# Six-axis welding robot arm on a pedestal

## Who needs it
Small fabrication shops and welding laboratories. They weld brackets and frames in short runs and want to trace each seam with a laser sensor before they weld it.

## Goals
- 300 robots a year.
- Payload 6 kg. Reach 1,378 mm from the vertical axis to the wrist centre.
- Load moments at the wrist: 12 N m about the forearm, 10 N m about the bend axis, 6 N m about the tool axis.
- Speeds of at least 180°/s on the three main axes, 360°/s on forearm roll and wrist bend, and 540°/s at the tool flange.
- Travel of at least ±150° at the waist, ±160° in roll, ±120° in bend and ±320° at the tool flange.
- Repeatability ±0.1 mm.
- With the power off, the arm holds its load and keeps its position data, even while the backup supply is renewed.
- If a main axis overruns at full speed, no main structural part may be damaged.

## Limits
- 220 kg complete; 145 kg for the arm alone, which is set in place by crane.
- Pedestal footprint 600 × 520 mm.
- Shoulder axis 800 to 1,050 mm above the floor.
- Supply 200 V three-phase, 1.5 kVA, from a separate control cabinet.

## Must fit
- Tool flange to ISO 9409-1-40-4-M6.
- Arm foot with four M16 screws on a 260 mm square, as on existing stands.
- Concrete floor with M16 anchors.
- A laser seam sensor (24 V, 0.65 kg), supplied with the robot and carried ahead of the tool flange. The customer's torch uses the same flange.

## Surroundings
- Dry indoor shop with grinding dust.
- During set-up, with no arc, people work within reach of the wrist. Its housing must then be soft to touch.

The designer's answer:

## What a stretched arm asks of the joints
The worst static case is the arm held out level with 6 kg at the tool. I put the load 170 mm ahead of the bend axis, which gives the 10 N m in the brief. My mass estimates are 22 kg for the lower arm, 16 kg for the elbow unit and 9 kg for the forearm and wrist.

- Shoulder: (22 × 0.28 + 16 × 0.62 + 9 × 1.09 + 6 × 1.40) × 9.81 ≈ 340 N m.
- Elbow: (16 × 0.06 + 9 × 0.52 + 6 × 0.82) × 9.81 ≈ 104 N m.

The reach is 150 mm from waist to shoulder, 570 mm of lower arm, and the diagonal of 640 and 155 mm from elbow to wrist centre. That makes 150 + 570 + 658 = 1,378 mm.

## Three big joints, two reducer sizes
The main joints need stiffness and must survive shocks, so I buy cycloidal reducers with built-in main bearings. The small size is rated at 167 N m. It suits the elbow but would fail at the shoulder, which gets the 412 N m size. The waist uses the same unit.

The ratios are 121, 121 and 101 to 1. At 220, 200 and 220°/s the motors turn at 4,437, 4,033 and 3,703 rpm, below their limit of 5,000.

The shoulder motor gives 5.7 × 121 = 690 N m before losses, so the reducer sets the rating. Six M12 screws on a 96 mm circle carry the lower arm. At 70 kN each and a friction of 0.15 they slip at about 3,000 N m, against a peak of 1,020.

## One lower arm, on the right
A fork would hold the elbow from both sides. Its left leg would have to pass outside the shoulder motor, which ends 153 mm left of the middle plane. I use a single arm on the right. The price is twist: 31 kg beyond the elbow, 149 mm aside, gives about 45 N m. A hollow ductile-iron casting with cross ribs takes it.

The elbow motor could stay at the shoulder and work through a parallel link. On the elbow it costs 6.3 × 9.81 × 0.57 = 35 N m at the shoulder. I accept that, because a link adds joints and limits the travel.

Beyond the elbow the castings are aluminium. Each kilogram at the forearm's centre of mass costs 10.7 N m at the shoulder.

## Getting cables past a solid waist
A hollow reducer would let the cables rise through the centre, but the motor would then need an extra gear stage beside it. I keep the motor on the axis and lay the harness round the reducer in a circular cable chain, between radii of about 102 and 132 mm. It bends on a 61 mm radius, 7.6 times the 8 mm motor leads.

The harness then climbs the head, loops across the shoulder, runs up inside the lower arm and loops again into the elbow casing. The wrist leads wind loosely round the roll shaft, enter it through a window and run down its bore. An air tube and the sensor supply go as far as the elbow.

## A wrist driven from inside the forearm
Motors behind the elbow would need concentric shafts down the whole forearm, where the leads now run. Two flat 100 W motors in the forearm add only 0.8 × 9.81 × (0.415 + 0.500) = 7 N m at the elbow. They lie crosswise, one behind the other, 85 mm apart for a 60 mm frame. Belts take their drive to the bend axis.

| Axis | Strain wave ratio | Axis rating | Load |
|---|---|---|---|
| Roll | 80 | 34 N m | 12 N m |
| Bend | 80 | 15 N m | 10 N m, plus about 1 for the wrist itself |
| Twist | 50 | 10 N m | 6 N m |

The twist drive turns the corner through shimmed mitre gears. Bending therefore turns the flange by 1/50 of the bend angle, and the controller must correct it. Crossed roller bearings carry the forearm and the tool flange.

## Stops that give way first
Axes 1 to 3 end on 20 mm steel pins in polyurethane sleeves. With the hole for its screw, and a flow stress of about 545 MPa for C45, a pin bends at about (20³ − 6.6³)/6 × 545 MPa = 700 N m. The dog passes 22 mm above the socket, so the force stays near 32 kN. A waist overrun carries about ½ × 58 kg m² × (3.84 rad/s)² = 430 J. The pin bends, and is replaced.

## A pedestal for stiffness
The column is a 222 mm square tube with a 6.35 mm wall. Picking up 6 kg at full reach tilts its top by 91 N m × 0.446 m / EI = 4.6 × 10⁻⁶ rad, or 0.007 mm at the tool. The seats under the robot's foot are milled after welding, since welding pulls the plate out of flat.

## Processes for 300 a year
This volume repays foundry patterns but hardly dies for large parts, so the links and the deep covers are sand castings. They get 1.2° of draft and 2.5 mm of stock on machined faces. The base is cast iron, the head and lower arm ductile iron, and the elbow casing, forearm and wrist body A356. Shafts, housings and flanges are turned. Plates and flat covers are laser-cut. The foam jacket and the fork's foam caps are moulded; one tool makes both caps.

Motors, reducers, bearings, belts, mitre gears, seals, connectors and the seam sensor are bought.

## Assembly and service
1. The waist reducer is screwed under the head, the harness is laid in with its chain, and the base is bolted to the reducer from below. All this then goes on the pedestal.
2. The shoulder reducer, lower arm, elbow unit and forearm follow.
3. The wrist is built on the bench and set between the forearm's cheeks. On each strain wave set, cup and spline mesh first and the generator enters last.
4. Belts are tightened by sliding the motor plates.
5. The harness is led up the arm and plugged in before the covers close.

Every axis has a grease inlet and an outlet. The battery board has two sockets for packs, so a new pack goes on before the old one comes off. A thread for an M12 eyebolt and a bar across the head give three lifting points.

## Check against the brief
- **Payload and reach:** met, on the estimated masses. The shoulder holds 340 of 410 N m, the elbow 104 of 165. Reach is 1,378 mm.
- **Wrist moments:** met, as tabled. The life of the mitre gears is to be tested.
- **Speeds:** met, except in the lift named under Supply: 220, 200 and 220°/s where 180 is asked, 410 and 410 for 360, and 610 for 540. The wrist motors stay below 5,500 of 6,000 rpm.
- **Travel:** met for the bare robot: waist ±170° (150 asked), roll ±180° (160), bend ±135° (120), flange ±360° (320). At full bend the 62 mm tool adapter clears the fork by only about 3 mm, so a wider tool loses travel. The sensor's outside lead may limit roll and twist; to be tested.
- **Repeatability:** to be tested.
- **Power off:** met. The brakes hold 1,210 N m at the shoulder, 1,010 at the elbow, and 56, 28 and 17 at the wrist, against loads of 340, 104, 12, 11 and 6. The battery keeps the encoders' count for 2 Ah / 0.1 mA = 20,000 hours, and the second socket bridges a change of pack.
- **Overrun:** to be tested. First the sockets' strength under a bending pin has to be worked out, above all in the elbow casing's A356; if it falls short, they need steel bushes. Axes 4 to 6 have no hard stops and rely on the controller.
- **Mass:** met by estimate: 197 of 220 kg complete, 130 of 145 kg for the arm.
- **Footprint and height:** met for the pedestal: 540 × 460 mm within 600 × 520, shoulder at 930 mm, between 800 and 1,050. The cable plugs on the robot's base overhang the floor plate by about 130 mm behind.
- **Supply:** missed in one lift. Raising the stretched arm with shoulder and elbow at full speed takes about 1.6 kW for a moment, before losses, so the controller must cap the amplifiers' total power and slow that lift. Even at 180°/s it takes (340 + 104) × 3.14 = 1.4 kW, which leaves too little for losses, so this lift misses the brief's speed. The buyer has still to be asked for a larger supply or a slower lift. How far it slows is to be tested.
- **Tool flange, foot and anchors:** met: four M6 threads on a 40 mm circle with a 25 mm recess and a 6 mm pin hole, four M16 screws on a 260 mm square, and four 18 mm holes for M16 anchors.
- **Seam sensor:** met for the sensor alone, which puts 0.65 × 9.81 × 0.43 = 2.7 N m on the bend axis, and its bar and adapter about 1 N m more, of the allowed 10. Sensor and torch together: missed. The adapter has no seat for a torch, so carrying both needs the customer's own bracket. Before release the adapter must gain that seat; the load on the bend axis with both has to be worked out, and a wider adapter costs bend travel.
- **Dust:** to be tested. Gears and bearings are sealed, but the harness is partly open.
- **Soft wrist:** missed in part. A foam jacket, 5 mm thick, covers the rear 182 mm of the 332 mm long wrist housing, with lips over its rear face. Alone it would leave the 150 mm at the fork bare, so a foam cap is stuck over the outside of each cheek. Stretch alone would let it slide off the side cover's drafted edge, so it has removable adhesive inside, which is renewed when dust has weakened it. The inner 7.5 mm of the cheek's edge stays bare beside the cap, which stands 5 mm proud of it. Above and below, a strip of about 6 mm between the jacket and the fork's gap stays bare too. The moving nose is bare too, and needs a soft cover before release. Bent past about 90°, the nose dips between the fork's cheeks with only 2.5 mm on each side, so its cover must end short of them at 120°, and its edge must shield the bare strip beside each cap. Its thickness has to be worked out and may cost some of the 15° of bend travel in hand. The model still lacks both this cover and the adapter's torch seat. Jacket, caps and cover must come off before an arc is struck. Forgotten ones could catch fire, so the foam is flame-retardant chloroprene and the jacket's tape is glass cloth, where crepe paper would burn. Foam, tape and adhesive are still to be tested under weld spatter.

design.py (build123d, millimetres) builds the pieces and their assembly, and ends with product, the parts list, where each made piece names the folder of its shop programs. Its other words: bodies: what moves as one, the first standing still; joins: how the copies of a body hold; joints: a tree, each at 0 in the pose drawn; couples: gears, screws, belts and cables; cables: drawn only; order: each copy with the way it comes from, and how far; show: about six seconds of the product at work; stands: false if it is held, hung or bolted down; mounted: what a wall, door or bench holds; yearly: how many are made in a year; spec: the ratings, loads, sizes and flows of such a product; drives: what moves each axis; tools: tool points with their payload; tolerances: datums, sizes and fits that matter, by piece. Part 1 of 5:

FILE: design.py
"""Six-axis welding robot, 6 kg and 1378 mm, on a pedestal, with a laser seam sensor on its flange.

Each link is drawn in its own frame, with its joint at the origin: x to the robot's right, y forward, z up.
"""
import math
from bisect import bisect
from functools import cache
from itertools import accumulate
from typing import NamedTuple

from build123d import *


# ---------------------------------------------------------------- kinds of feature

WAYS = {"+X": (1, 0, 0), "-X": (-1, 0, 0), "+Y": (0, 1, 0), "-Y": (0, -1, 0), "+Z": (0, 0, 1), "-Z": (0, 0, -1)}
UP, DOWN = (Align.CENTER, Align.CENTER, Align.MIN), (Align.CENTER, Align.CENTER, Align.MAX)
PITCH = {3: 0.5, 4: 0.7, 5: 0.8, 6: 1, 8: 1.25, 10: 1.5, 12: 1.75, 16: 2}  # ISO 261, coarse
CLEAR = {3: 3.4, 4: 4.5, 5: 5.5, 6: 6.6, 8: 9, 10: 11, 12: 13.5, 16: 18}  # ISO 273, medium
FINE = {12: 1, 20: 1.5, 25: 1.5}  # pitches of the panel fittings, which have lock nuts
PANEL_PLAY = 0.2  # their holes are this much larger
STOCK = 2.5  # left on a casting where it is machined
DRAFT = 1.2
LEAD_IN, SEAL_LEAD_IN, EDGE_BREAK = 0.5, 1, 0.3  # chamfers on bored seats, on the large ones that O-rings enter, and on turned edges
PLATE_CHAMFER, CAST_CHAMFER = 0.5, 4.5  # on the pedestal's plates; cast on a rim that is faced, where 2 of it stay. The other open cut edges of castings get EDGE_BREAK on the mill
SLIP, SNUG = 0.04, 0.01  # a spigot is this much under its seat; the snug ones centre the strain wave sets
NIP = 0.2  # a clamp ring stands this far off its housing, so that it bears on the outer ring of its crossed roller bearing
RING_GAP = 0.5  # between the two pieces that clamp the inner ring


class Holes(NamedTuple):
    """Like holes. They open toward way, on the face at level; spots are on the two other axes."""
    way: str
    level: float
    spots: list
    d: float
    depth: float
    kind: str = "through"  # or blind, reamed, reamed through, tapped, tapped through
    sink: tuple = ()  # counterbore or spot face above level: diameter, height
    mouth: float = 0  # diameter of a 60 degree countersink
    passage: float = 0  # the tap drill runs on to this depth


class Seat(NamedTuple):
    """A stepped bore that opens toward way. Steps are (diameter, level of its floor), the widest first."""
    way: str
    level: float
    centre: tuple
    steps: list
    faced: float = 0  # the face at level is machined out to this diameter
    fits: tuple = (0,)  # the steps that are H7

    def lead_in(self, k):
        """The chamfer of step k. A shallow register has none: the part that enters it has one."""
        (d, floor), top = self.steps[k], self.steps[k - 1][1] if k else self.level
        return 0 if k not in self.fits or abs(top - floor) < 2 else SEAL_LEAD_IN if d > 100 else LEAD_IN


class Turned(NamedTuple):
    """A turned piece along z from start. Outside and bore are (diameter, level where it ends); a bore of 0 is solid."""
    start: float
    outside: list
    bore: list = []


def ring(circle, count, first=0, centre=(0, 0)):
    return [polar(circle / 2, first + 360 * k / count, centre) for k in range(count)]


def polar(radius, angle, centre=(0, 0)):
    return centre[0] + radius * math.cos(math.radians(angle)), centre[1] + radius * math.sin(math.radians(angle))


def grid(us, vs):
    return [(u, v) for u in us for v in vs]


def both(size, middle=0):
    return middle - size, middle + size


def oblong(us, vs, corner):
    return [(us[0], vs[0], corner), (us[1], vs[0], corner), (us[1], vs[1], corner), (us[0], vs[1], corner)]


def plane(way, level=0, spot=(0, 0)):
    """The plane that looks toward way, with its origin at level and spot."""
    origin = list(spot)
    origin.insert("XYZ".index(way[1]), level)
    return Plane(origin, x_dir=(0, 1, 0) if way[1] == "X" else (1, 0, 0), z_dir=WAYS[way])


# ---------------------------------------------------------------- axes

PEDESTAL_H = 480
SHOULDER = (150, 450)  # forward of the waist, above the foot
ARM_L, ROLL_Z, FOREARM_L, FLANGE_Y = 570, 155, 640, 100
WAIST_POSE, SHOULDER_POSE, ELBOW_POSE, BEND_POSE = 7.5, 16, -34, -55  # from the upright home pose
WAIST_RANGE, SHOULDER_RANGE, ELBOW_RANGE = (-170, 170), (-90, 155), (-77, 160)  # folded, the wrist unit stays clear of the head
ROLL_RANGE, BEND_RANGE, TWIST_RANGE = (-180, 180), (-135, 135), (-360, 360)

FLOOR = Location()
BASE = Pos(0, 0, PEDESTAL_H)
HEAD = BASE * Rot(0, 0, WAIST_POSE)
ARM = HEAD * Pos(0, *SHOULDER) * Rot(-SHOULDER_POSE, 0, 0)
ELBOW = ARM * Pos(0, 0, ARM_L) * Rot(ELBOW_POSE, 0, 0)
ROLL = ELBOW * Pos(0, 0, ROLL_Z)  # the casing and the forearm are both drawn about this point
WRIST = ROLL * Pos(0, FOREARM_L, 0) * Rot(BEND_POSE, 0, 0)
ALONG_Y, RIGHT, LEFT = (plane(way).location for way in ("+Y", "+X", "-X"))  # lay a turned piece's z that way

# ---------------------------------------------------------------- bought units inside


class Reducer(NamedTuple):
    """Two-stage cycloidal reducer. Its flange seats on z = 0 and the output looks toward +z."""
    size: int
    flange: float
    flange_t: float
    pilot: float
    pilot_l: float
    case_circle: float
    case_screw: int
    carrier: float
    output: float
    carrier_circle: float
    carrier_screw: int
    motor_face: float  # behind the seat
    crank_teeth: int
    rated: int
    grams: int

    @property
    def ratio(self):
        return round(1 + PINS * self.crank_teeth / INPUT_TEETH)

    @property
    def crank_radius(self):
        return MODULE * (self.crank_teeth + INPUT_TEETH) / 2

    def case_bolts(self, centre=(0, 0)):
        return ring(self.case_circle, 16, 11.25, centre)

    def carrier_bolts(self, centre=(0, 0)):  # two groups of three, between the cranks
        return [polar(self.carrier_circle / 2, side + spread, centre) for side in (0, 180) for spread in (-35, 0, 35)]


class Servo(NamedTuple):
    """AC servo motor with brake and encoder. Its flange seats on z = 0, the shaft points to +z, the plugs lie toward +x."""
    watts: int
    torque: float
    top_rpm: int
    brake: float
    frame: float
    length: float  # without the encoder
    cap_l: float
    shoulder: float
    shaft_end: float
    grams: int


class StrainWave(NamedTuple):
    """Strain wave set. The circular spline stands on z = 0 and the cup hangs below it."""
    kind: str
    ratio: int
    rated: int
    od: float
    width: float
    circle: float
    teeth: float
    cup: float  # from the spline down to the output face
    boss: float
    boss_t: float  # with its washer ring
    bore: float
    boss_circle: float
    boss_screws: int
    boss_screw: int
    hub: float
    hub_top: float
    grams: tuple
    pilot: tuple = ()  # on the spline, toward the cup: diameter, length


class Bearing(NamedTuple):
    bore: float
    od: float
    width: float


class Clip(NamedTuple):
    """P-clip on z = 0. What it holds runs along y, and the screw lies toward +x."""
    d: float
    wall: float
    legs: float
    reach: float

    @property
    def height(self):
        return self.d / 2 + self.wall


PINS, MODULE, INPUT_TEETH, BACKLASH = 40, 1, 18, 0.06
LARGE_REDUCER = Reducer(40, 190, 24, 160, 13, 175, 8, 135, 48, 96, 12, 66, 54, 412, 9300)
SMALL_REDUCER = Reducer(20, 145, 20, 124, 10, 135, 6, 105, 41, 72, 10, 63, 45, 167, 4700)
# Robot motors with short keyed shafts and lip seals, rated at 3000 rpm. The large ones are wound for 0.55 N m/A: at full joint speed they
# run at 4440, 4030 and 3700 rpm, and their back EMF is 148, 134 and 123 V of the 200. The small ones run at 5470 rpm at most.
MAIN_SERVO = Servo(1500, 4.8, 5000, 10, 130, 98, 48, 2, 21.5, 6300)
SHOULDER_SERVO = Servo(1800, 5.7, 5000, 10, 130, 106, 48, 2, 21.5, 7600)
ROLL_SERVO = Servo(200, 0.64, 6000, 0.7, 60, 66, 22, 13.3, 25, 1300)
WRIST_SERVO = Servo(100, 0.32, 6000, 0.35, 60, 52, 24, 4, 12.3, 800)
MAIN_PILOT, MAIN_CIRCLE, MAIN_FLANGE_T, MAIN_SHAFT, MAIN_KEY = 110, 145, 12, 19, 5
SMALL_PILOT, SMALL_CIRCLE, SMALL_FLANGE_T, SMALL_SHAFT = 50, 70, 6, 8
MAIN_PLUGS, SMALL_PLUGS = grid([70], both(12)), grid([30], both(7))  # power, encoder
MAIN_SOCKET_X, SMALL_SOCKET_X = 52, 22
MAIN_PLUG_D, MAIN_NOSE_D, SMALL_NOSE_D = (19, 16), (14, 11), (8.5, 6.5)  # each nose has a flat and fits its own socket only
CAP_SCREW_SPOTS, TIE_BOLT_SPOTS = ring(72, 4, 45), ring(100, 4, 45)  # on the large motors' encoder caps and brake housings
ROLL_GEAR = StrainWave("cup component set 20 with Oldham coupling", 80, 34, 70, 7.5, 62, 50.8, 21.3, 32, 4.3, 16, 24, 8, 5, 20.9, 12.2, (130, 56, 84))
BEND_GEAR = StrainWave("short cup component set 17", 80, 15, 60, 5, 54, 43.2, 7.5, 27, 3.6, 11, 19, 6, 3, 10.5, 7.5, (55, 18, 32))
TWIST_GEAR = StrainWave("cup component set 17 with Oldham coupling", 50, 16, 60, 6.5, 54, 43.2, 21.4, 27, 3.6, 11, 19, 6, 5, 18.8, 11.1, (75, 30, 45), (48, 2.5))
ROLL_BEARING, ROLL_TAIL_BEARING = Bearing(60, 90, 13), Bearing(40, 52, 7)
BEND_BEARING, BEND_TAIL_BEARING = Bearing(65, 80, 7), Bearing(30, 42, 7)
FLANGE_BEARING, SHAFT_BEARING = Bearing(30, 55, 10), Bearing(8, 16, 5)
CORD, CORD_GROOVE = 2, (2.8, 1.5)  # O-rings; width and depth of their grooves
THIN_CORD, GLAND = 1.5, (2.1, 1.1)  # O-rings in a face, round a pilot; width and depth of their recess
LIP_SEAL = Bearing(10, 14, 3)
BEARING_SHIM = Bearing(13, 15.8, 0.8)  # picked at assembly, for 0.02 to 0.04 of end play in a fast wrist shaft
PORT_THREAD, VENT_PLUG_L = 8.5, 6  # M6 grease ports of axes 4 to 6
CELL_CLIP, WIDE_CLIP, SLIM_CLIP, CLIP_W = Clip(14.2, 1.4, 2.8, 15.5), Clip(25, 2.3, 1.8, 20), Clip(18, 2.3, 1.8, 16.5), 12
CHAIN_W, CHAIN_H, BRACKET_L, BRACKET_T, BRACKET_SCREWS = 29, 30, 34, 2, both(10)  # the waist's cable chain and its end brackets
LUG_T, LUG_REACH, LUG_BARREL, TOOTHED_WASHER_T = 0.8, 11.3, 4, 0.6  # M5 earth points
KEY_W, KEY_L, KEY_SUNK = 2, 6, 1.2  # DIN 6885 A on an 8 shaft
SHIM_T, TAIL_SHIM_T, END_WASHER_T = 1, 0.5, 1.5  # shims are picked at assembly: for the mesh of the mitre gears, and for the wrist's end play
FRICTION_T = 0.1  # a diamond-coated shim under each flexspline, so that its screws hold the peak torque about three times
MITRE_TEETH, MITRE_FACE, MITRE_FRONT, MITRE_BACK = 20, 4.3, 9, 19  # the last two from the apex

# Input gear of axes 1 to 3, from the motor's face
INPUT_TEETH_AT = (37, 47)
INPUT_GEAR = Turned(MAIN_SERVO.shoulder, [(34, 25), (15, INPUT_TEETH_AT[0]), (MODULE * (INPUT_TEETH + 2), INPUT_TEETH_AT[1])],
                    [(MAIN_SHAFT, 22), (CLEAR[5], INPUT_TEETH_AT[1])])
INPUT_CHAMFER = 7  # on the hub, where the hob runs out
INPUT_KEYWAY = (12, 17)  # from the axis to the centre of its round end; level of its floor

# End stops of axes 1 to 3. A steel pin stands in a bored socket, in a buffer sleeve; its screw only keeps it there.
# The sleeve takes a slow overrun. At full speed and reach (430 J at the waist, with the rotor) the pin bends at about 700 N m, by some 30 degrees, and is renewed.
STOP_D, STOP_SUNK, STOP_HEAD, STOP_POCKET = 20, 28, (26, 3), (36, 10)
BUFFER_D, BUFFER_H = 32, 30
STOP_LEVER = 22  # each dog passes this far above the socket, so that the pin bends before a casting is hurt
STOP_PIN = Turned(-STOP_SUNK, [(STOP_D - SLIP, BUFFER_H), (STOP_HEAD[0], BUFFER_H + STOP_HEAD[1])])
STOP_PIN_HOLE = Holes("+Z", 27, [(0, 0)], CLEAR[6], 27 + STOP_SUNK, sink=(11, 6))


def stop_sockets(way, level, spots, proud=STOP_POCKET[1]):
    """The sleeves stand at level, in pockets that are cut from proud above it."""
    return [Seat(way, level + proud, spot, [(STOP_POCKET[0], level), (STOP_D, level - STOP_SUNK)], fits=(1,)) for spot in spots]


def stop_taps(way, level, spots):
    return Holes(way, level - STOP_SUNK, spots, 6, 11.5, "tapped")


# Zeros: a pin goes through a notch into a reamed hole on axis 1 and through a pair of reamed holes on axes 2 and 3, and two drilled marks line up on axes 4 to 6, in the home pose
ZERO_PIN_D, MARK_D, MARK_DEPTH = 5, 2, 0.8


def mark(way, level, spot):
    return Holes(way, level, [spot], MARK_D, MARK_DEPTH, "blind")


def grease_port(way, level, spot, passage):
    return Holes(way, level, [spot], 6, PORT_THREAD, "tapped", passage=passage)


# ---------------------------------------------------------------- pedestal

FLOOR_PLATE, FLOOR_T = (540, 460), 15.88
ANCHORS = grid(both(235), both(195))
PLATE_CLAMPS = grid(both(70), both(50))  # holes that hold both plates on the mill; they lie inside the column
FLOOR_CLAMP_HOLES = Holes("+Z", FLOOR_T, PLATE_CLAMPS, 9, FLOOR_T)
COLUMN, COLUMN_WALL, COLUMN_CORNER = 222.25, 6.35, 8
TOP_PLATE, TOP_STOCK, TOP_T, TOP_LAND = 304, 19.05, 18, 88  # the two strips under the robot's feet are milled flat after welding
FOOT_BOLTS = grid(both(130), both(130))
FOOT_PINS, FOOT_DOWEL_L = [(-138, 104), (138, -104)], 28  # the round pin stands 4 higher than the diamond pin, and enters first
TOP_TAPS = Holes("+Z", 0, FOOT_BOLTS, 16, TOP_T, "tapped through")
TOP_CLAMP_HOLES = Holes("+Z", TOP_STOCK - TOP_T, PLATE_CLAMPS, 9, TOP_STOCK)
TOP_PINS = Holes("+Z", 0, FOOT_PINS, 12, 13, "reamed")

# ---------------------------------------------------------------- base

FOOT, FOOT_T, FOOT_PAD, RELIEF = 300, 20, 92, 5
DRUM_R, DRUM_H, DRUM_WALL, BASE_FLOOR = 143, 158, 8, 16
BOX_HALF, BOX_END, BOX_TOP, BOX_ROOM = 102, -238, 132, 87
WAIST_MOTOR_Z = 196
WAIST_SEAT_Z = WAIST_MOTOR_Z - LARGE_REDUCER.motor_face
WAIST_OUTPUT_Z = WAIST_SEAT_Z - LARGE_REDUCER.output
HUB_T, REGISTER = 22, 3  # wall under a carrier's screws; depth of its recess
WAIST_STOP_R, WAIST_STOP_Z = 172, 124  # the pin lifts out past the head's ring
WAIST_DOG_R, WAIST_DOG_HALF = 183, 10
WAIST_STOPS, ROOF_PAD_Z = [(0, -WAIST_STOP_R)], WAIST_STOP_Z + STOP_POCKET[1]
STOP_BEAM_Y, STOP_BEAM_Z, STOP_HAUNCH, STOP_BOSS_Z = (-WAIST_STOP_R - 22, -90), 96, 25, 80  # carries the waist stop across the connector box, into its walls and the drum
WAIST_ZERO_R, WAIST_ZERO_ANGLE, WAIST_ZERO_D = 156.5, -113, 6  # the notch in the head's rim
WAIST_ZERO = polar(WAIST_ZERO_R, WAIST_ZERO_ANGLE)
LOOP_R, BASE_BRACKET_ANGLE, HEAD_BRACKET_ANGLE, HEAD_BRACKET_Z = 117, -72, -62, 168  # the cable chain's ends lie by the connector box
BASE_EARTH = (-16, -93)  # within a hand's reach through the connector box


def bracket_screws(angle):
    return [polar(along, angle + 90, polar(LOOP_R, angle)) for along in BRACKET_SCREWS]


BASE_SEAT = Seat("+Z", WAIST_OUTPUT_Z + REGISTER, (0, 0), [(LARGE_REDUCER.carrier, WAIST_OUTPUT_Z)], 164)
BASE_CARRIER_HOLES = Holes("-Z", WAIST_OUTPUT_Z - HUB_T, LARGE_REDUCER.carrier_bolts(), CLEAR[12], HUB_T, sink=(22, STOCK))
BASE_FOOT_HOLES = Holes("+Z", FOOT_T, FOOT_BOLTS, CLEAR[16], FOOT_T, sink=(32, STOCK))
BASE_PIN_HOLES = Holes("-Z", 0, FOOT_PINS, 12, 17.5, "reamed", mouth=16)  # the mouths find the pins from 3 aside
BASE_CLAMP_HOLES = Holes("+Z", FOOT_T + 3, grid(both(138), both(76)), 9, FOOT_T)  # hold it on the mill
BASE_STOP_SOCKETS, BASE_STOP_TAP = stop_sockets("+Z", WAIST_STOP_Z, WAIST_STOPS), stop_taps("+Z", WAIST_STOP_Z, WAIST_STOPS)
BASE_ZERO_HOLE = Holes("+Z", ROOF_PAD_Z, [WAIST_ZERO], WAIST_ZERO_D, 12, "reamed")
BASE_BRACKET_TAPS = Holes("+Z", BASE_FLOOR, bracket_screws(BASE_BRACKET_ANGLE), 5, BASE_FLOOR - RELIEF, "tapped through")
BASE_EARTH_TAP = BASE_BRACKET_TAPS._replace(spots=[BASE_EARTH])
PANEL_MIDDLE = (RELIEF + BOX_TOP) / 2
PANEL_SCREWS = grid(both(95), (-50, 0, 50))
BASE_PANEL_TAPS = Holes("-Y", BOX_END, [(x, PANEL_MIDDLE + z) for x, z in PANEL_SCREWS], 5, 11, "tapped")

# Connector plate, about its middle, as seen from behind the robot
PANEL, PANEL_T = (2 * BOX_HALF, 126), 4.76
SOCKETS, SOCKET_CUTOUT, SOCKET_SCREWS = [(20, 0), (66, 0)], (35, 60), grid(both(16), both(41.5))  # size 10 B bulkhead housings
SOCKET_H, SOCKET_TAIL, HOOD_TOP, GLAND_TOP = 29, 14, 92, 118
POWER_CODE, SIGNAL_CODE = grid(both(14), [28]), grid([-14], both(28))  # coding pins: a hood goes on its own socket only, and one way round
CODE_D, CODE_L = 4, 12
USER_SOCKET, USER_SCREWS = (-62, 30), grid(both(13), both(13))
SPARE_PORT, AIR_INLET = (-72, -28), (-22, 42)
BOARD_AT, BOARD, BOARD_T, STANDOFF_L = (-30, -24), (48, 44), 1.6, 12
BOARD_HOLES = grid(both(BOARD[0] / 2 - 4), both(BOARD[1] / 2 - 4))
BOARD_SOCKETS = {"old pack": (-7, 12), "new pack": (7, 12), "encoders": (0, -12)}
STANDOFFS, STANDOFF_SHANK = [(BOARD_AT[0] + u, BOARD_AT[1] + v) for u, v in BOARD_HOLES], 4.2
CELL_AT, CELL_D, CELL_L, CELL_MOUTH, CELL_WASHER_T = (-24, 23), 14.5, 50.5, 12, 0.8  # ER6 cell (IEC 60086, size AA), in an open clip
PANEL_TAPS = [
    Holes("+Z", PANEL_T, [(x + u, z + v) for x, z in SOCKETS for u, v in SOCKET_SCREWS], 4, PANEL_T, "tapped through"),
    Holes("+Z", PANEL_T, [(USER_SOCKET[0] + u, USER_SOCKET[1] + v) for u, v in USER_SCREWS], 3, PANEL_T, "tapped through"),
    Holes("-Z", 0, [(CELL_AT[0], CELL_AT[1] - CELL_CLIP.reach)], 4, PANEL_T, "tapped through"),
]
PANEL_PORTS = [(SPARE_PORT, 20 + PANEL_PLAY), (AIR_INLET, 12 + PANEL_PLAY)]
PANEL_PLACE = BASE * plane("-Y", BOX_END, (0, PANEL_MIDDLE)).location

# ---------------------------------------------------------------- turning head

RING_R, RING_Z, RING_TOP, RING_PLATE = 157, 161, 184, 174
CHEEK_X, CHEEK_WALL = 108, 10
CHEEK_SIDE = [(-114, RING_PLATE + 2), (-114, 270, 20), (-16, 410, 12), (186, 361, 10), (186, RING_PLATE + 2)]
CHEEK_PLAN = [(86, -116, 8), (CHEEK_X, -55, 30), (CHEEK_X, 122, 30), (80, 180, 30)]
REAR_BLOCK = (55, -151, -88, 277)  # half width, back, front, top
HOUSING_R, HOUSING_END = 108, 104
SHOULDER_MOTOR_X = 1
SHOULDER_SEAT_X = SHOULDER_MOTOR_X + LARGE_REDUCER.motor_face
SHOULDER_OUTPUT_X = SHOULDER_SEAT_X + LARGE_REDUCER.output
MOTOR_WALL = 22  # between a motor and its grease room
WAIST_MOTOR_TURN = -26  # so that a key reaches its screws from above
SHOULDER_STOP_R, SHOULDER_STOP_X, SHOULDER_OVERRUN = 124, 86, 15.5
SHOULDER_ZERO = polar(102.5, 118)  # about the shoulder
SHOULDER_STOPS = [polar(SHOULDER_STOP_R, 90 - angle, SHOULDER) for angle in (SHOULDER_RANGE[0] - SHOULDER_OVERRUN, SHOULDER_RANGE[1] + SHOULDER_OVERRUN)]
BAR, BAR_T, BAR_Y, BAR_SCREWS = (240, 50), 9.53, -14, grid(both(82), [438])
EAR_X, EAR_Y, EAR_Z = (-1, 22), 215, 551.5
HEAD_COVER_X, HEAD_COVER_H, HEAD_WINDOW, HEAD_EXIT_Z = 110, 48, (-36, 276), 305
HEAD_COVER = [(27, 232, 18), (27, 362, 18), (-22, 362, 24), (-68, 321, 40), (-100, 274, 24), (-86, 226, 24), (-45, 203, 24)]
HEAD_COVER_SCREWS = [(8, 343), (-79, 272), (6, 245)]
GREASE_PORT_R = 71
LEDGE, LEDGE_Z, LEDGE_T, LEDGE_TURN, EXIT_CLIP_Y = (58, -76), 228, 10, -45, 10  # the harness's clips above the waist and below the shoulder


def reducer_seat(way, level, centre, reducer):
    """Flange seat and pilot of a reducer, and the pilot of its motor on the far side."""
    inward = -1 if way[0] == "+" else 1
    return Seat(way, level, centre, [(reducer.pilot, level + inward * (reducer.pilot_l + 1)), (MAIN_PILOT, level + inward * (reducer.motor_face + STOCK + 1))], reducer.flange + 3, (0, 1))


def motor_seat(way, level, centre, faced):
    return Seat(way, level, centre, [(MAIN_PILOT, level + (-3 if way[0] == "+" else 3))], faced)


WAIST_SEAT = reducer_seat("-Z", WAIST_SEAT_Z, (0, 0), LARGE_REDUCER)._replace(faced=208)
WAIST_CASE_TAPS = Holes("-Z", WAIST_SEAT_Z, LARGE_REDUCER.case_bolts(), 8, 18, "tapped")
WAIST_MOTOR_FACE = motor_seat("+Z", WAIST_MOTOR_Z, (0, 0), 170)
WAIST_MOTOR_TAPS = Holes("+Z", WAIST_MOTOR_Z, ring(MAIN_CIRCLE, 4, WAIST_MOTOR_TURN + 45), 8, 15, "tapped")
WAIST_PORTS = Holes("+Z", WAIST_MOTOR_Z, ring(2 * GREASE_PORT_R, 4, WAIST_MOTOR_TURN)[2:], 6, MOTOR_WALL, "tapped through")
SHOULDER_SEAT = Seat("+X", HOUSING_END, SHOULDER, [(LARGE_REDUCER.flange + 6, SHOULDER_SEAT_X), *reducer_seat("+X", SHOULDER_SEAT_X, SHOULDER, LARGE_REDUCER).steps], 222, (1, 2))
SHOULDER_CASE_TAPS = Holes("+X", SHOULDER_SEAT_X, LARGE_REDUCER.case_bolts(SHOULDER), 8, 18, "tapped")
SHOULDER_MOTOR_FACE = motor_seat("-X", SHOULDER_MOTOR_X, SHOULDER, 170)
SHOULDER_MOTOR_TAPS = Holes("-X", SHOULDER_MOTOR_X, ring(MAIN_CIRCLE, 4, 45, SHOULDER), 8, 15, "tapped")
SHOULDER_PORTS = Holes("-X", SHOULDER_MOTOR_X, ring(2 * GREASE_PORT_R, 2, 0, SHOULDER), 6, MOTOR_WALL, "tapped through")
SHOULDER_STOP_SOCKETS = stop_sockets("+X", SHOULDER_STOP_X, SHOULDER_STOPS, HOUSING_END - SHOULDER_STOP_X)
SHOULDER_STOP_TAPS = stop_taps("+X", SHOULDER_STOP_X, SHOULDER_STOPS)
HEAD_KEY_HOLE = Holes("+Z", SHOULDER_STOPS[0][1] + 22, WAIST_MOTOR_TAPS.spots[:1], 9, 44)  # a key reaches a screw of the waist motor through the rear stop's boss
HEAD_ZERO_HOLE = Holes("+X", HOUSING_END, [(SHOULDER[0] + SHOULDER_ZERO[0], SHOULDER[1] + SHOULDER_ZERO[1])], ZERO_PIN_D, 8, "reamed")
HEAD_BRACKET_TAPS = Holes("-Z", HEAD_BRACKET_Z, bracket_screws(HEAD_BRACKET_ANGLE), 5, 7.5, "tapped")
HEAD_COVER_TAPS = Holes("+X", HEAD_COVER_X, HEAD_COVER_SCREWS, 5, 9.5, "tapped")
LEDGE_TAP = Holes("+Z", LEDGE_Z, [polar(WIDE_CLIP.reach, LEDGE_TURN, LEDGE)], 5, LEDGE_T, "tapped through")
EXIT_CLIP_TAP = Holes("+X", HEAD_COVER_X, [(EXIT_CLIP_Y, HEAD_EXIT_Z - SLIM_CLIP.reach)], 5, 8.5, "tapped")
BAR_TAPS = Holes("-Y", BAR_Y, BAR_SCREWS, 10, 28, "tapped through")
HEAD_CLAMP_HOLES = Holes("+Z", RING_TOP + 2, [(140, -28), (140, 28), (-139, -34)], 9, 14)  # hold it on the mill
# For an M12 eyebolt (DIN 580). The arm is lifted with shoulder and elbow at -60 degrees, by three legs: the eyebolt and both ends of the transport bar.
EYEBOLT_TAP = Holes("+Z", EAR_Z, [(sum(EAR_X) / 2, EAR_Y)], 12, 23.5, "tapped", (30, 5.5))

# ---------------------------------------------------------------- lower arm

# Along the arm: height, inner face, outer face, half width
ARM_ROWS = [(0, 121, 147, 70), (60, 122, 163, 68), (120, 123, 175, 62), (200, 123, 175, 58), (300, 123, 175, 58),
            (370, 120, 174, 57), (430, 107, 164, 57), (490, 93, 137, 59), (540, 91, 114, 57), (570, 92, 109, 53)]
ARM_WALL, POCKET_DEPTH, RIB, SHOULDER_HUB_R, ELBOW_HUB_R = 6, 11, 8, 76, 60
ARM_RIBS, POCKET_HALF = (123, 183, 237, 300, 370, 440, 496), 46
ELBOW_MOTOR_X = -14
ELBOW_SEAT_X = ELBOW_MOTOR_X + SMALL_REDUCER.motor_face
ELBOW_OUTPUT_X = ELBOW_SEAT_X + SMALL_REDUCER.output
ELBOW_STOP_R, ELBOW_STOP_X, ELBOW_OVERRUN, DOG_HALF = 104, 53, 19, 13
ELBOW_ZERO = polar(86, -123)  # about the elbow
ARM_COVER_X, ARM_COVER_Z, ARM_COVER, THIN_SHEET_T = 177, 258, (72, 116), 1.52
ARM_COVER_SCREWS = grid(both(29), both(51))
ARM_CLIPS = [(146, 96), (144, 392)]  # level and height of the two clips' seats
ARM_SHOULDER_SEAT = Seat("-X", SHOULDER_OUTPUT_X - REGISTER, (0, 0), [(LARGE_REDUCER.carrier, SHOULDER_OUTPUT_X)], 158)
ARM_ELBOW_SEAT = Seat("-X", ELBOW_OUTPUT_X - REGISTER, (0, ARM_L), [(SMALL_REDUCER.carrier, ELBOW_OUTPUT_X)], 126)
ARM_SHOULDER_HOLES = Holes("+X", SHOULDER_OUTPUT_X + HUB_T, LARGE_REDUCER.carrier_bolts(), CLEAR[12], HUB_T, sink=(20, 24))
ARM_ELBOW_HOLES = Holes("+X", ELBOW_OUTPUT_X + 14, SMALL_REDUCER.carrier_bolts((0, ARM_L)), CLEAR[10], 14, sink=(17.5, 24))
ARM_COVER_TAPS = Holes("+X", ARM_COVER_X, [(y, ARM_COVER_Z + z) for y, z in ARM_COVER_SCREWS], 4, 10, "tapped through")
ARM_CLIP_TAPS = [Holes("+X", x, [(SLIM_CLIP.reach, z)], 5, 8.5, "tapped") for x, z in ARM_CLIPS]
ARM_EARTH_TAP = ARM_CLIP_TAPS[0]._replace(spots=[(20, 70)])
ARM_ZERO_HOLES = [Holes("+X", 140, [SHOULDER_ZERO], ZERO_PIN_D, 19, "reamed through", (10, 31)),
                  Holes("+X", 112, [(ELBOW_ZERO[0], ARM_L + ELBOW_ZERO[1])], ZERO_PIN_D, 20, "reamed through", (10, 23))]
ARM_CLAMP_HOLES = Holes("+X", 177, [(40, 150), (-39, 370), (40, 480)], 9, 85)  # hold it on the mill

# ---------------------------------------------------------------- elbow casing, about the roll axis

# Along the roll axis: y, bottom, top, left, right, fullness
CASING_ROWS = [(-34.5, -66, 66, -67, 62, 3), (-10, -71, 73, -73, 62, 3.6), (60, -72, 78, -76, 62, 4), (120, -70, 73, -72, 62, 3.4),
               (165, -66, 66, -66, 62, 2.3), (232.5, -61, 61, -61, 61, 2)]
CASING_BACK, CASING_NOSE, CASING_WALL, BARREL_R = -32, 230, 6, 84
ELBOW_AXIS = (0, -ROLL_Z)
ELBOW_STOPS = [polar(ELBOW_STOP_R, -90 - angle, ELBOW_AXIS) for angle in (ELBOW_RANGE[0] - ELBOW_OVERRUN, ELBOW_RANGE[1] + ELBOW_OVERRUN)]
CAP_D, CAP_H, CAP_SCREWS = 114, 54, ring(100, 4, 45)
ROLL_MOTOR_Y, BULKHEAD_Y, ROLL_SPLINE_Y, ROLL_TAIL_Y = 10, 31, 35.5, 65
ROLL_CUP_Y, CLAMP_RING_Y = ROLL_SPLINE_Y + ROLL_GEAR.cup + FRICTION_T, CASING_NOSE + NIP
ROLL_BEARING_Y, GREASE_RIB_Y = 215, 50
ROLL_BEARING_END = ROLL_BEARING_Y + ROLL_BEARING.width
BULKHEAD_WAY, MOTOR_LEAD_WAY = (-45, 42), (-42, 62)  # cable ways in the bulkhead and in the floor
ROLL_SHOULDER = 82  # bore on both sides of the bearing's outer ring
ROLL_COVER_X, ROLL_COVER_AT, ROLL_COVER = -73, (176, 14), (104, 60)  # it lies on the pad as cast, on liquid gasket
ROLL_COVER_SCREWS = grid((-45, 34), both(23))
CABLE_PLATE_X, CABLE_PLATE_AT, CABLE_PLATE, SHEET_T = 66, (134, 0), (124, 64), 3.04
CABLE_PLATE_SCREWS = grid(both(55), both(25))
HARNESS_INLET, USER_OUTLET, AIR_OUTLET = (-26, 0), (32, 10), (32, -10)
CABLE_PORTS = [(HARNESS_INLET, 25 + PANEL_PLAY), (USER_OUTLET, 12 + PANEL_PLAY), (AIR_OUTLET, 12 + PANEL_PLAY)]
ELBOW_SEAT = reducer_seat("+X", ELBOW_SEAT_X, ELBOW_AXIS, SMALL_REDUCER)._replace(faced=158)
ELBOW_CASE_TAPS = Holes("+X", ELBOW_SEAT_X, SMALL_REDUCER.case_bolts(ELBOW_AXIS), 6, 17, "tapped")
ELBOW_MOTOR_FACE = motor_seat("-X", ELBOW_MOTOR_X, ELBOW_AXIS, 168)
ELBOW_MOTOR_TAPS = Holes("-X", ELBOW_MOTOR_X, ring(MAIN_CIRCLE, 4, 45, ELBOW_AXIS), 8, 15, "tapped")
ELBOW_PORTS = Holes("-X", ELBOW_MOTOR_X, ring(2 * GREASE_PORT_R, 2, 0, ELBOW_AXIS), 6, MOTOR_WALL, "tapped through")
ELBOW_STOP_SOCKETS, ELBOW_STOP_TAPS = stop_sockets("+X", ELBOW_STOP_X, ELBOW_STOPS), stop_taps("+X", ELBOW_STOP_X, ELBOW_STOPS)
CASING_ZERO_HOLE = Holes("+X", ELBOW_SEAT_X + STOCK, [(ELBOW_ZERO[0], ELBOW_ZERO[1] - ROLL_Z)], ZERO_PIN_D, 12, "reamed")
CASING_MARK = mark("+Z", 61.4, (0, CASING_NOSE - 4))
ROLL_PORTS = [grease_port("+X", 62, (GREASE_RIB_Y, 0), 37), grease_port("-X", -76, (GREASE_RIB_Y, 0), 50)]  # inlet, outlet
CASING_BACK_SEAT = Seat("-Y", CASING_BACK, (0, 0), [(93, BULKHEAD_Y), (ROLL_GEAR.od, ROLL_SPLINE_Y), (54, ROLL_TAIL_Y - 3), (ROLL_TAIL_BEARING.od, ROLL_TAIL_Y + 14)], 152, (1, 3))
CASING_NOSE_SEAT = Seat("+Y", CASING_NOSE, (0, 0), [(ROLL_BEARING.od, ROLL_BEARING_Y), (ROLL_SHOULDER, ROLL_BEARING_Y - 14)], 128)
CAP_TAPS = Holes("-Y", CASING_BACK, CAP_SCREWS, 3, 9, "tapped")
ROLL_FLANGE_BOLTS, ROLL_SPLINE_BOLTS, CLAMP_RING_BOLTS = ring(81, 4), ring(ROLL_GEAR.circle, 12, 15), ring(108, 8, 22.5)
MOTOR_FLANGE_TAPS = Holes("-Y", BULKHEAD_Y, ROLL_FLANGE_BOLTS, 4, 10.5, "tapped")
ROLL_SPLINE_TAPS = Holes("-Y", ROLL_SPLINE_Y, ROLL_SPLINE_BOLTS, 3, 9.5, "tapped")
CLAMP_RING_TAPS = Holes("+Y", CASING_NOSE, CLAMP_RING_BOLTS, 4, 11, "tapped")
ROLL_COVER_TAPS = Holes("-X", ROLL_COVER_X, [(ROLL_COVER_AT[0] + y, ROLL_COVER_AT[1] + z) for y, z in ROLL_COVER_SCREWS], 4, 7.6, "tapped")
CABLE_PLATE_TAPS = Holes("+X", CABLE_PLATE_X, [(CABLE_PLATE_AT[0] + y, z) for y, z in CABLE_PLATE_SCREWS], 4, 8.1, "tapped")

# Roll unit
ROLL_SHAFT_END, ROLL_NECK, ROLL_FACE_Y, CLAMP_RING_T = ROLL_BEARING_END - 3, 44, 250, 8
CLAMP_RING = Turned(ROLL_BEARING_END, [(ROLL_BEARING.od - SLIP, CLAMP_RING_Y), (122, CLAMP_RING_Y + CLAMP_RING_T)], [(ROLL_SHOULDER, CLAMP_RING_Y + CLAMP_RING_T)])
CLAMP_RING_HOLES = Holes("+Z", CLAMP_RING_Y + 3.8, CLAMP_RING_BOLTS, CLEAR[4], 3.8, sink=(8, CLAMP_RING_T - 3.8))
MOTOR_FLANGE = Turned(ROLL_MOTOR_Y, [(91, BULKHEAD_Y)], [(SMALL_PILOT + 2 * GLAND[0], ROLL_MOTOR_Y + GLAND[1]), (SMALL_PILOT, 22),
                                                         (ROLL_GEAR.od, BULKHEAD_Y - GLAND[1]), (ROLL_GEAR.od + 2 * GLAND[0], BULKHEAD_Y)])
MOTOR_FLANGE_HOLES = Holes("-Z", ROLL_MOTOR_Y, ROLL_FLANGE_BOLTS, CLEAR[4], BULKHEAD_Y - ROLL_MOTOR_Y)
ROLL_MOTOR_TAPS = Holes("-Z", ROLL_MOTOR_Y, ring(SMALL_CIRCLE, 4, 45), 4, 7.5, "tapped")
ROLL_SHAFT = Turned(ROLL_CUP_Y - 3, [(ROLL_GEAR.bore - SNUG, ROLL_CUP_Y), (ROLL_TAIL_BEARING.bore, ROLL_TAIL_Y + ROLL_TAIL_BEARING.width), (ROLL_NECK, ROLL_BEARING_Y - 8), (68, ROLL_BEARING_Y),
                                     (ROLL_BEARING.bore, ROLL_SHAFT_END)], [(0, 90), (25, ROLL_SHAFT_END)])
CIRCLIP_GROOVE, CIRCLIP_T = (37.5, 1.85), 1.75  # DIN 471, 40
ROLL_WINDOW = (166, 194, 20)  # centres of its round ends, width
ROLL_TIE_Y, WRIST_LEADS = 148, 10.6  # the wrist's four leads are tied to the shaft here; their size together
ROLL_LOOP_R, ROLL_LOOP_Y = 40, 106  # their loop is wide enough to wind half a turn further
ROLL_CUP_TAPS = Holes("-Z", ROLL_CUP_Y, ring(ROLL_GEAR.boss_circle, ROLL_GEAR.boss_screws), ROLL_GEAR.boss_screw, 9, "tapped")
ROLL_SHAFT_TAPS = Holes("+Z", ROLL_SHAFT_END, ring(42, 8, 22.5), 5, 12.5, "tapped")
TUBE_D, TUBE_BORE, FOREARM_FLANGE, FOREARM_FLANGE_T = 70, 56, 114, 10
FOREARM_CIRCLE, HEAD_SEAT_R = 104, 44  # the screws lie in pairs, where a straight driver passes the flat sides of the wrist unit
FOREARM_BOLTS, FOREARM_PIN = [polar(FOREARM_CIRCLE / 2, side + spread) for side in range(0, 360, 90) for spread in both(10)], [polar(FOREARM_CIRCLE / 2 - 2, 45)]
ROLL_FLANGE = Turned(ROLL_SHAFT_END + RING_GAP, [(ROLL_BEARING.bore - SLIP, ROLL_BEARING_END), (68, ROLL_FACE_Y - 10), (FOREARM_FLANGE, ROLL_FACE_Y), (TUBE_BORE - SLIP, ROLL_FACE_Y + 4)], [(25, ROLL_FACE_Y + 4)])
ROLL_FLANGE_HOLES = Holes("+Z", ROLL_FACE_Y + 4, ROLL_SHAFT_TAPS.spots, CLEAR[5], ROLL_FACE_Y + 4 - ROLL_FLANGE.start)
ROLL_FLANGE_TAPS = Holes("+Z", ROLL_FACE_Y, FOREARM_BOLTS, 5, 10, "tapped through")
ROLL_FLANGE_PIN = Holes("+Z", ROLL_FACE_Y, FOREARM_PIN, 5, 6, "reamed")
ROLL_FLANGE_MARK = mark("-Y", -FOREARM_FLANGE / 2, (0, ROLL_FACE_Y - 5))

# ---------------------------------------------------------------- forearm

UNIT_BACK, UNIT_HALF, SIDE_X, SIDE_WALL, FORK_Y, FORK_HALF = 356, 48, 46, 7, 545, 38.5
SIDE_OUTLINE = [(UNIT_BACK, -UNIT_HALF, 22), (FOREARM_L + UNIT_HALF, -UNIT_HALF, UNIT_HALF - 1), (FOREARM_L + UNIT_HALF, UNIT_HALF, UNIT_HALF - 1), (UNIT_BACK, UNIT_HALF, 22)]
SIDE_COVER_H, COVER_WALL, SIDE_SCREWS = 21, 4, grid((382, 480, 584), both(40))
BELT_PITCH, BELT_W, PULLEY_TEETH, BEND_BELT, TWIST_BELT = 4.5, 6, 24, 124, 86
PULLEY_R = PULLEY_TEETH * BELT_PITCH / (2 * math.pi)
BEND_MOTOR_Y, TWIST_MOTOR_Y = (FOREARM_L - (teeth - PULLEY_TEETH) * BELT_PITCH / 2 for teeth in (BEND_BELT, TWIST_BELT))
MOTOR_PLATE, MOTOR_PLATE_SCREWS, BELT_TAKE_UP = (96, 64), grid(both(40), both(24)), 3
PULLEY_X = SIDE_X + WRIST_SERVO.shoulder
BELT_LAND, GROOVE_R, GROOVE_DEPTH, GROOVE_FLANK, PULLEY_FLANGE_T = 0.4, 1.2, 1.9, 25, THIN_SHEET_T  # grooves for an S4.5M belt, 3.3 wide at the mouth
BELT_TOOTH = [(1.45, 0), (1.1, 1), (0.6, 1.7)]  # S4.5M: half width, height; its round flanks are drawn as two flats
PULLEY = Turned(0, [(10.5, 0.5), (38, 1.5), (2 * (PULLEY_R - BELT_LAND), 8.8)], [(SMALL_SHAFT, 8.8)])
WRIST_AXIS = (FOREARM_L, 0)
BEND_BOLTS, TAIL_BOLTS = ring(76, 9, 180), ring(50, 4)
FOREARM_SEAT = Seat("-Y", ROLL_FACE_Y, (0, 0), [(TUBE_BORE, ROLL_FACE_Y + 8)], FOREARM_FLANGE + 6)
FOREARM_HOLES = Holes("-Y", ROLL_FACE_Y, FOREARM_BOLTS, CLEAR[5], FOREARM_FLANGE_T)
FOREARM_PIN_HOLE = Holes("-Y", ROLL_FACE_Y, [(u, -v) for u, v in FOREARM_PIN], 5, 6, "reamed")
CHEEK_SEATS = [Seat("+X", SIDE_X, WRIST_AXIS, [(68, FORK_HALF - 2)]), Seat("-X", -SIDE_X, WRIST_AXIS, [(34, 2 - FORK_HALF)])]
CHEEK_TAPS = [Holes(way, x, [(FOREARM_L + y, z) for y, z in bolts], 4, SIDE_X - FORK_HALF + 1, "tapped through") for way, x, bolts in (("+X", SIDE_X, BEND_BOLTS), ("-X", -SIDE_X, TAIL_BOLTS))]
PLATE_TAPS = [Holes(way, x, [(motor + y, z) for y, z in MOTOR_PLATE_SCREWS], 4, 8.5, "tapped") for way, x, motor in (("+X", SIDE_X, BEND_MOTOR_Y), ("-X", -SIDE_X, TWIST_MOTOR_Y))]
SIDE_TAPS = [Holes(way, x, SIDE_SCREWS, 5, 8.5, "tapped") for way, x in (("+X", SIDE_X), ("-X", -SIDE_X))]
GUSSET_Y, GUSSET_T = 275, 8  # from the tube to the wrist unit, above and below
CHEEK_MARK = mark("+Z", UNIT_HALF, (-FORK_HALF - 4, FOREARM_L))
JACKET, JACKET_T, JACKET_GRIP, JACKET_CORNER, TAPE = (UNIT_BACK - 5, 538), 5, 0.4, 8, (432, 480)

# ---------------------------------------------------------------- wrist, about its centre inside

HUB_D, HUB_HALF, NOSE_D, NOSE_Y = 88, 36.5, 72, 66
WRIST_BEARING_X, BEND_CUP_X = HUB_HALF - BEND_BEARING.width, 20
BEND_SPLINE_X = BEND_CUP_X + FRICTION_T + BEND_GEAR.cup
BEND_HUB_X = BEND_SPLINE_X + BEND_GEAR.hub_top
FIRST_BEARING = MITRE_BACK + SHIM_T  # behind each mitre gear
OUTER_BEARING = PULLEY_X - SHAFT_BEARING.width
TWIST_SEAT_Y = 45.5
TWIST_SPLINE_Y = TWIST_SEAT_Y + TWIST_GEAR.width
TWIST_CUP_Y = TWIST_SPLINE_Y + TWIST_GEAR.cup + FRICTION_T
PINION_END_Y = TWIST_SPLINE_Y - TWIST_GEAR.hub_top - SHIM_T
PINION_SEAT_Y, FLANGE_BEARING_Y = PINION_END_Y - 4, TWIST_CUP_Y + 4
RETAINER_Y = FLANGE_BEARING_Y + FLANGE_BEARING.width
SPLINE_BOLTS, CUP_BOLTS = ring(TWIST_GEAR.circle, 12, 15), ring(TWIST_GEAR.boss_circle, TWIST_GEAR.boss_screws)
NOSE_BOLTS, PINION_BOLTS, CARTRIDGE_BOLTS = ring(66, 8, 22.5), ring(33, 4, 45), ring(52, 4)
WEB_X = 12  # the web under the bend gear begins here
WRIST_SEATS = [
    Seat("+X", HUB_HALF, (0, 0), [(BEND_BEARING.od, WRIST_BEARING_X), (75, WRIST_BEARING_X - 1), (63, BEND_CUP_X + 1.5), (BEND_GEAR.boss, BEND_CUP_X)], 94, (0, 3)),
    Seat("-X", -HUB_HALF, (0, 0), [(BEND_TAIL_BEARING.od, -WRIST_BEARING_X), (38, 1 - WRIST_BEARING_X), (32, -MITRE_BACK), (25, WEB_X)], 94),
    Seat("+Y", NOSE_Y, (0, 0), [(TWIST_GEAR.od, TWIST_SEAT_Y - 3.5), (44, PINION_SEAT_Y), (24, 2)], 78, (0, 2)),
]
WRIST_DATUM = Holes("+X", BEND_CUP_X, [(0, 0)], 10, BEND_CUP_X - WEB_X + 3, "reamed through")  # the tail seat is set out from it; grease passes it into the bend gear's cup
WRIST_TAPS = [
    Holes("+X", BEND_CUP_X, CUP_BOLTS, BEND_GEAR.boss_screw, BEND_CUP_X - WEB_X, "tapped through"),
    Holes("+Y", PINION_SEAT_Y, PINION_BOLTS, 3, 7, "tapped"),
    Holes("+Y", NOSE_Y, NOSE_BOLTS, 3, 8, "tapped"),
]
# Grease enters at the bend gear and leaves below it; it enters at the mitre gears, passes the pinion housing and the twist gear, and leaves at the nose
WRIST_INLETS = [grease_port("+Z", HUB_D / 2, (25, 0), 14), grease_port("+Z", HUB_D / 2, (-8, 0), 33)]
BEND_OUTLET = grease_port("-Z", -HUB_D / 2, (25, 0), 14)
GREASE_WAY = Holes("+Y", PINION_SEAT_Y, [(-15.5, 0)], 4, PINION_SEAT_Y - 10)
HUB_MARK = mark("+Z", HUB_D / 2, (4 - HUB_HALF, 0))
LAND, COLLAR = LIP_SEAL.od, LIP_SEAL.bore  # bore and shaft between two shaft bearings
SEAL_X = OUTER_BEARING - BEARING_SHIM.width - LIP_SEAL.width - 0.6  # a lip seal keeps the grease from each belt


def two_bearings(first, last):
    """Each bearing takes the shaft's thrust one way: the first on a shoulder, the last on a shim."""
    return [(SHAFT_BEARING.od, first + SHAFT_BEARING.width), (LAND, last - SHAFT_BEARING.width - BEARING_SHIM.width), (SHAFT_BEARING.od, last)]


def keyed_shaft(start, first, last, end):
    """A shaft with a collar between its bearings, which lie from first to last."""
    return Turned(start, [(SMALL_SHAFT, first + SHAFT_BEARING.width), (COLLAR, last - SHAFT_BEARING.width), (SMALL_SHAFT, end)])


# The cartridge brings the wave generator in last, through the bend housing, when the spline already meshes with its cup
CARTRIDGE_D, CARTRIDGE_FLANGE, CARTRIDGE_RING_X = 45, 59, 41
BEND_HOUSING = Turned(WRIST_BEARING_X, [(BEND_BEARING.bore, HUB_HALF), (68 - SLIP, SIDE_X), (85, PULLEY_X)],
                      [(BEND_GEAR.od, BEND_SPLINE_X + BEND_GEAR.width), (CARTRIDGE_D, SIDE_X), (CARTRIDGE_FLANGE + 0.5, PULLEY_X)])
BEND_HOUSING_HOLES = Holes("+Z", PULLEY_X, BEND_BOLTS, CLEAR[4], PULLEY_X - SIDE_X)
BEND_SPLINE_TAPS = Holes("-Z", BEND_SPLINE_X + BEND_GEAR.width, SPLINE_BOLTS, 3, 8, "tapped")
CARTRIDGE_TAPS = Holes("+Z", SIDE_X, CARTRIDGE_BOLTS, 3, 7, "tapped")
CARTRIDGE = Turned(BEND_HUB_X, [(CARTRIDGE_D - SNUG, SIDE_X), (CARTRIDGE_FLANGE, PULLEY_X)], two_bearings(BEND_HUB_X, PULLEY_X))
CARTRIDGE_HOLES = Holes("+Z", PULLEY_X, CARTRIDGE_BOLTS, CLEAR[3], PULLEY_X - SIDE_X)
TAIL_HOUSING = Turned(FIRST_BEARING, [(BEND_TAIL_BEARING.bore, HUB_HALF + TAIL_SHIM_T), (34 - SLIP, SIDE_X), (60, PULLEY_X)], two_bearings(FIRST_BEARING, PULLEY_X))
TAIL_HOUSING_HOLES = Holes("+Z", PULLEY_X, TAIL_BOLTS, CLEAR[4], PULLEY_X - SIDE_X)
PINION_HOUSING = Turned(FIRST_BEARING, [(24 - SNUG, PINION_SEAT_Y), (41, PINION_END_Y)], two_bearings(FIRST_BEARING, PINION_END_Y))
PINION_HOUSING_HOLES = Holes("+Z", PINION_END_Y, PINION_BOLTS, CLEAR[3], PINION_END_Y - PINION_SEAT_Y)
PINION_GREASE_WAY = PINION_HOUSING_HOLES._replace(spots=GREASE_WAY.spots, d=GREASE_WAY.d)
SHAFT_END_X = SIDE_X + WRIST_SERVO.shaft_end
BEND_SHAFT = keyed_shaft(BEND_SPLINE_X + 0.5, BEND_HUB_X, PULLEY_X, SHAFT_END_X)

TWIST_SHAFT = keyed_shaft(MITRE_FRONT + 0.5, FIRST_BEARING, PULLEY_X, SHAFT_END_X)
PINION_SHAFT = keyed_shaft(MITRE_FRONT + 0.5, FIRST_BEARING, PINION_END_Y, TWIST_SPLINE_Y - 0.5)
END_TAP, KEY_INSET = 8.5, 3.8  # depth of a shaft end's M3; from the end to the middle of its key
# The twist housing carries spline and cup, in mesh, and goes over the wave generator last; the spline centres it in the wrist body
NOSE_END, NOSE_RING_Y, RETAINER_T = RETAINER_Y - NIP, NOSE_Y - 3.5, 3
TWIST_HOUSING = Turned(TWIST_SPLINE_Y, [(TWIST_GEAR.od - 0.1, NOSE_Y), (NOSE_D, NOSE_END)], [(TWIST_GEAR.pilot[0], FLANGE_BEARING_Y), (FLANGE_BEARING.od, NOSE_END)])
TWIST_HOUSING_HOLES = Holes("+Z", NOSE_END, NOSE_BOLTS, CLEAR[3], NOSE_END - NOSE_Y)
TWIST_SPLINE_TAPS = Holes("-Z", TWIST_SPLINE_Y, SPLINE_BOLTS, 3, 6.5, "tapped")
TWIST_OUTLET, NOSE_MARK = grease_port("+Y", NOSE_D / 2, (0, TWIST_CUP_Y - 2), 13), mark("-Y", -NOSE_D / 2, (0, NOSE_END - 3))
RETAINER = Turned(RETAINER_Y, [(NOSE_D, RETAINER_Y + RETAINER_T)], [(50.6, RETAINER_Y + RETAINER_T)])
RETAINER_HOLES = Holes("+Z", RETAINER_Y + RETAINER_T, NOSE_BOLTS, CLEAR[3], RETAINER_T)
# The cup's screws pass the output shaft and draw the tool flange onto the bearing, at 5 N m
OUTPUT_END_Y, FLANGE_SHOULDER = FLANGE_BEARING_Y + 3, 37
OUTPUT_SHAFT = Turned(TWIST_CUP_Y - 3, [(TWIST_GEAR.bore - SNUG, TWIST_CUP_Y), (FLANGE_SHOULDER, FLANGE_BEARING_Y), (FLANGE_BEARING.bore, OUTPUT_END_Y)])
OUTPUT_HOLES = Holes("-Z", TWIST_CUP_Y, CUP_BOLTS, CLEAR[TWIST_GEAR.boss_screw], OUTPUT_END_Y - TWIST_CUP_Y)

# Tool flange: ISO 9409-1-40-4-M6, with 6.5 clear for a register outside and 7 inside
TOOL_CIRCLE, TOOL_PIN_ANGLE, TOOL_PIN_D = 40, 45, 6
TOOL_BOLTS, TOOL_PIN, TOOL_RECESS, RECESS_Y = ring(TOOL_CIRCLE, 4), [polar(TOOL_CIRCLE / 2, TOOL_PIN_ANGLE)], 25, FLANGE_Y - 7
TOOL_FLANGE = Turned(OUTPUT_END_Y + RING_GAP, [(FLANGE_BEARING.bore - SNUG, RETAINER_Y), (FLANGE_SHOULDER, RETAINER_Y + 1), (50, FLANGE_Y)], [(0, RECESS_Y), (TOOL_RECESS, FLANGE_Y)])
TWIST_CUP_TAPS = Holes("-Z", TOOL_FLANGE.start, CUP_BOLTS, TWIST_GEAR.boss_screw, RECESS_Y - TOOL_FLANGE.start, "tapped through")
TOOL_FLANGE_TAPS = Holes("+Z", FLANGE_Y, TOOL_BOLTS, 6, FLANGE_Y - RETAINER_Y, "tapped through")
TOOL_FLANGE_PIN = Holes("+Z", FLANGE_Y, TOOL_PIN, TOOL_PIN_D, 6, "reamed")
TOOL_FLANGE_MARK = mark("-Y", -TOOL_FLANGE.outside[-1][0] / 2, (0, FLANGE_Y - 5))

# ---------------------------------------------------------------- tool

ADAPTER_Y, ADAPTER_SEAT_Y = FLANGE_Y + 12, FLANGE_Y + 5
ADAPTER = Turned(FLANGE_Y - 3, [(TOOL_RECESS - SLIP, FLANGE_Y), (62, ADAPTER_Y)], [(14, ADAPTER_SEAT_Y), (CLEAR[8], ADAPTER_Y)])
ADAPTER_HOLES = Holes("+Z", ADAPTER_Y, TOOL_BOLTS, CLEAR[6], ADAPTER_Y - FLANGE_Y)
PIN_SLOT = 1  # between the centres of its ends: the spigot centres the tool, the pin only sets its angle
PROFILE, PROFILE_SLOT, SLOT_FLOOR, PROFILE_CORE, PROFILE_END, PROFILE_SUNK = 30, 8, 6, 6.8, 420, 2
PROFILE_LIP = 0.5  # chamfer on the slots' lips, as extruded
PROFILE_Y, POCKET, POCKET_CORNER = ADAPTER_Y - PROFILE_SUNK, PROFILE + 0.2, 2.5
PROFILE_TAP = Holes("-Z", PROFILE_Y, [(0, 0)], 8, 22, "tapped")
SENSOR_SCREWS = (378, 404)  # their heads sit on the floor of the slot
SENSOR_OUTLINE = [(-15, 358, 3), (-15, 446, 10), (-22, 484, 6), (-50, 496, 6), (-68, 446, 20), (-106, 410, 10), (-102, 358, 8)]
SENSOR_T = (-34, 8)
SENSOR_LEAD, SENSOR_WINDOW = (-86, 358, -14), (-36, 490, -13)

# ---------------------------------------------------------------- ways of building


def outline(points):
    """A flat face through points (u, v); a third number rounds that corner."""
    with BuildSketch() as flat:
        Polygon(*[p[:2] for p in points], align=None)
        for u, v, *corner in points:
            if corner and corner[0]:
                fillet(flat.vertices().sort_by_distance((u, v, 0))[0], corner[0])
    return flat.sketch


def disc(radius, centre=(0, 0)):
    with BuildSketch() as flat:
        with Locations(centre):
            Circle(radius)
    return flat.sketch


def pad(way, start, end, shape, edge=0, draft=DRAFT):
    """A drafted prism that runs toward way from level start to level end, where its edge is rounded."""
    face = (outline(shape) if isinstance(shape, list) else shape).face()
    if way[1] == "Y":
        face = Plane.XZ.offset(-start) * face
    else:
        face = (Plane.YZ if way[1] == "X" else Plane.XY).offset(start) * face
    if face.normal_at().dot(Vector(WAYS[way])) < 0:
        face = -face
    with BuildPart() as prism:
        extrude(face, abs(end - start), dir=WAYS[way], taper=draft)
        if edge:
            fillet(prism.faces().sort_by(Axis((0, 0, 0), WAYS[way]))[-1].edges(), edge)
    return prism.part


def block(xs, ys, zs):
    return Solid.make_box(xs[1] - xs[0], ys[1] - ys[0], zs[1] - zs[0], Plane((xs[0], ys[0], zs[0])))


def spun(points, axis="Z", centre=(0, 0)):
    """The outline (radius, level) turned about an axis through centre."""
    with BuildPart() as solid:
        revolve(Plane.XZ * outline(points), Axis.Z)
    return plane("+" + axis, 0, centre).location * Rot(0, 0, 17) * solid.part


def half_section(piece):
    """Corners (radius, level) of a turned piece's outside and of its bore, with the edges broken."""
    def side(steps, sense):
        corners, level = [], piece.start
        for k, (d, end) in enumerate(steps):
            for at, other, inward in ((level, k - 1, 1), (end, k + 1, -1)):
                step = sense * (d - steps[other][0]) / 2 if 0 <= other < len(steps) else 1
                if d >= SMALL_SHAFT and step > EDGE_BREAK and end - level > 2 * EDGE_BREAK:
                    corners += [(d / 2 - sense * EDGE_BREAK, at), (d / 2, at + inward * EDGE_BREAK)][::inward]
                else:
                    corners.append((d / 2, at))
            level = end
        return corners
    return side(piece.outside, 1), side(piece.bore or [(0, piece.outside[-1][1])], -1)


def turn(piece):
    """Revolves a turned piece in the part that is being built."""
    outside, bore = half_section(piece)
    revolve(Plane.XZ * outline(outside + bore[::-1]), Axis.Z)
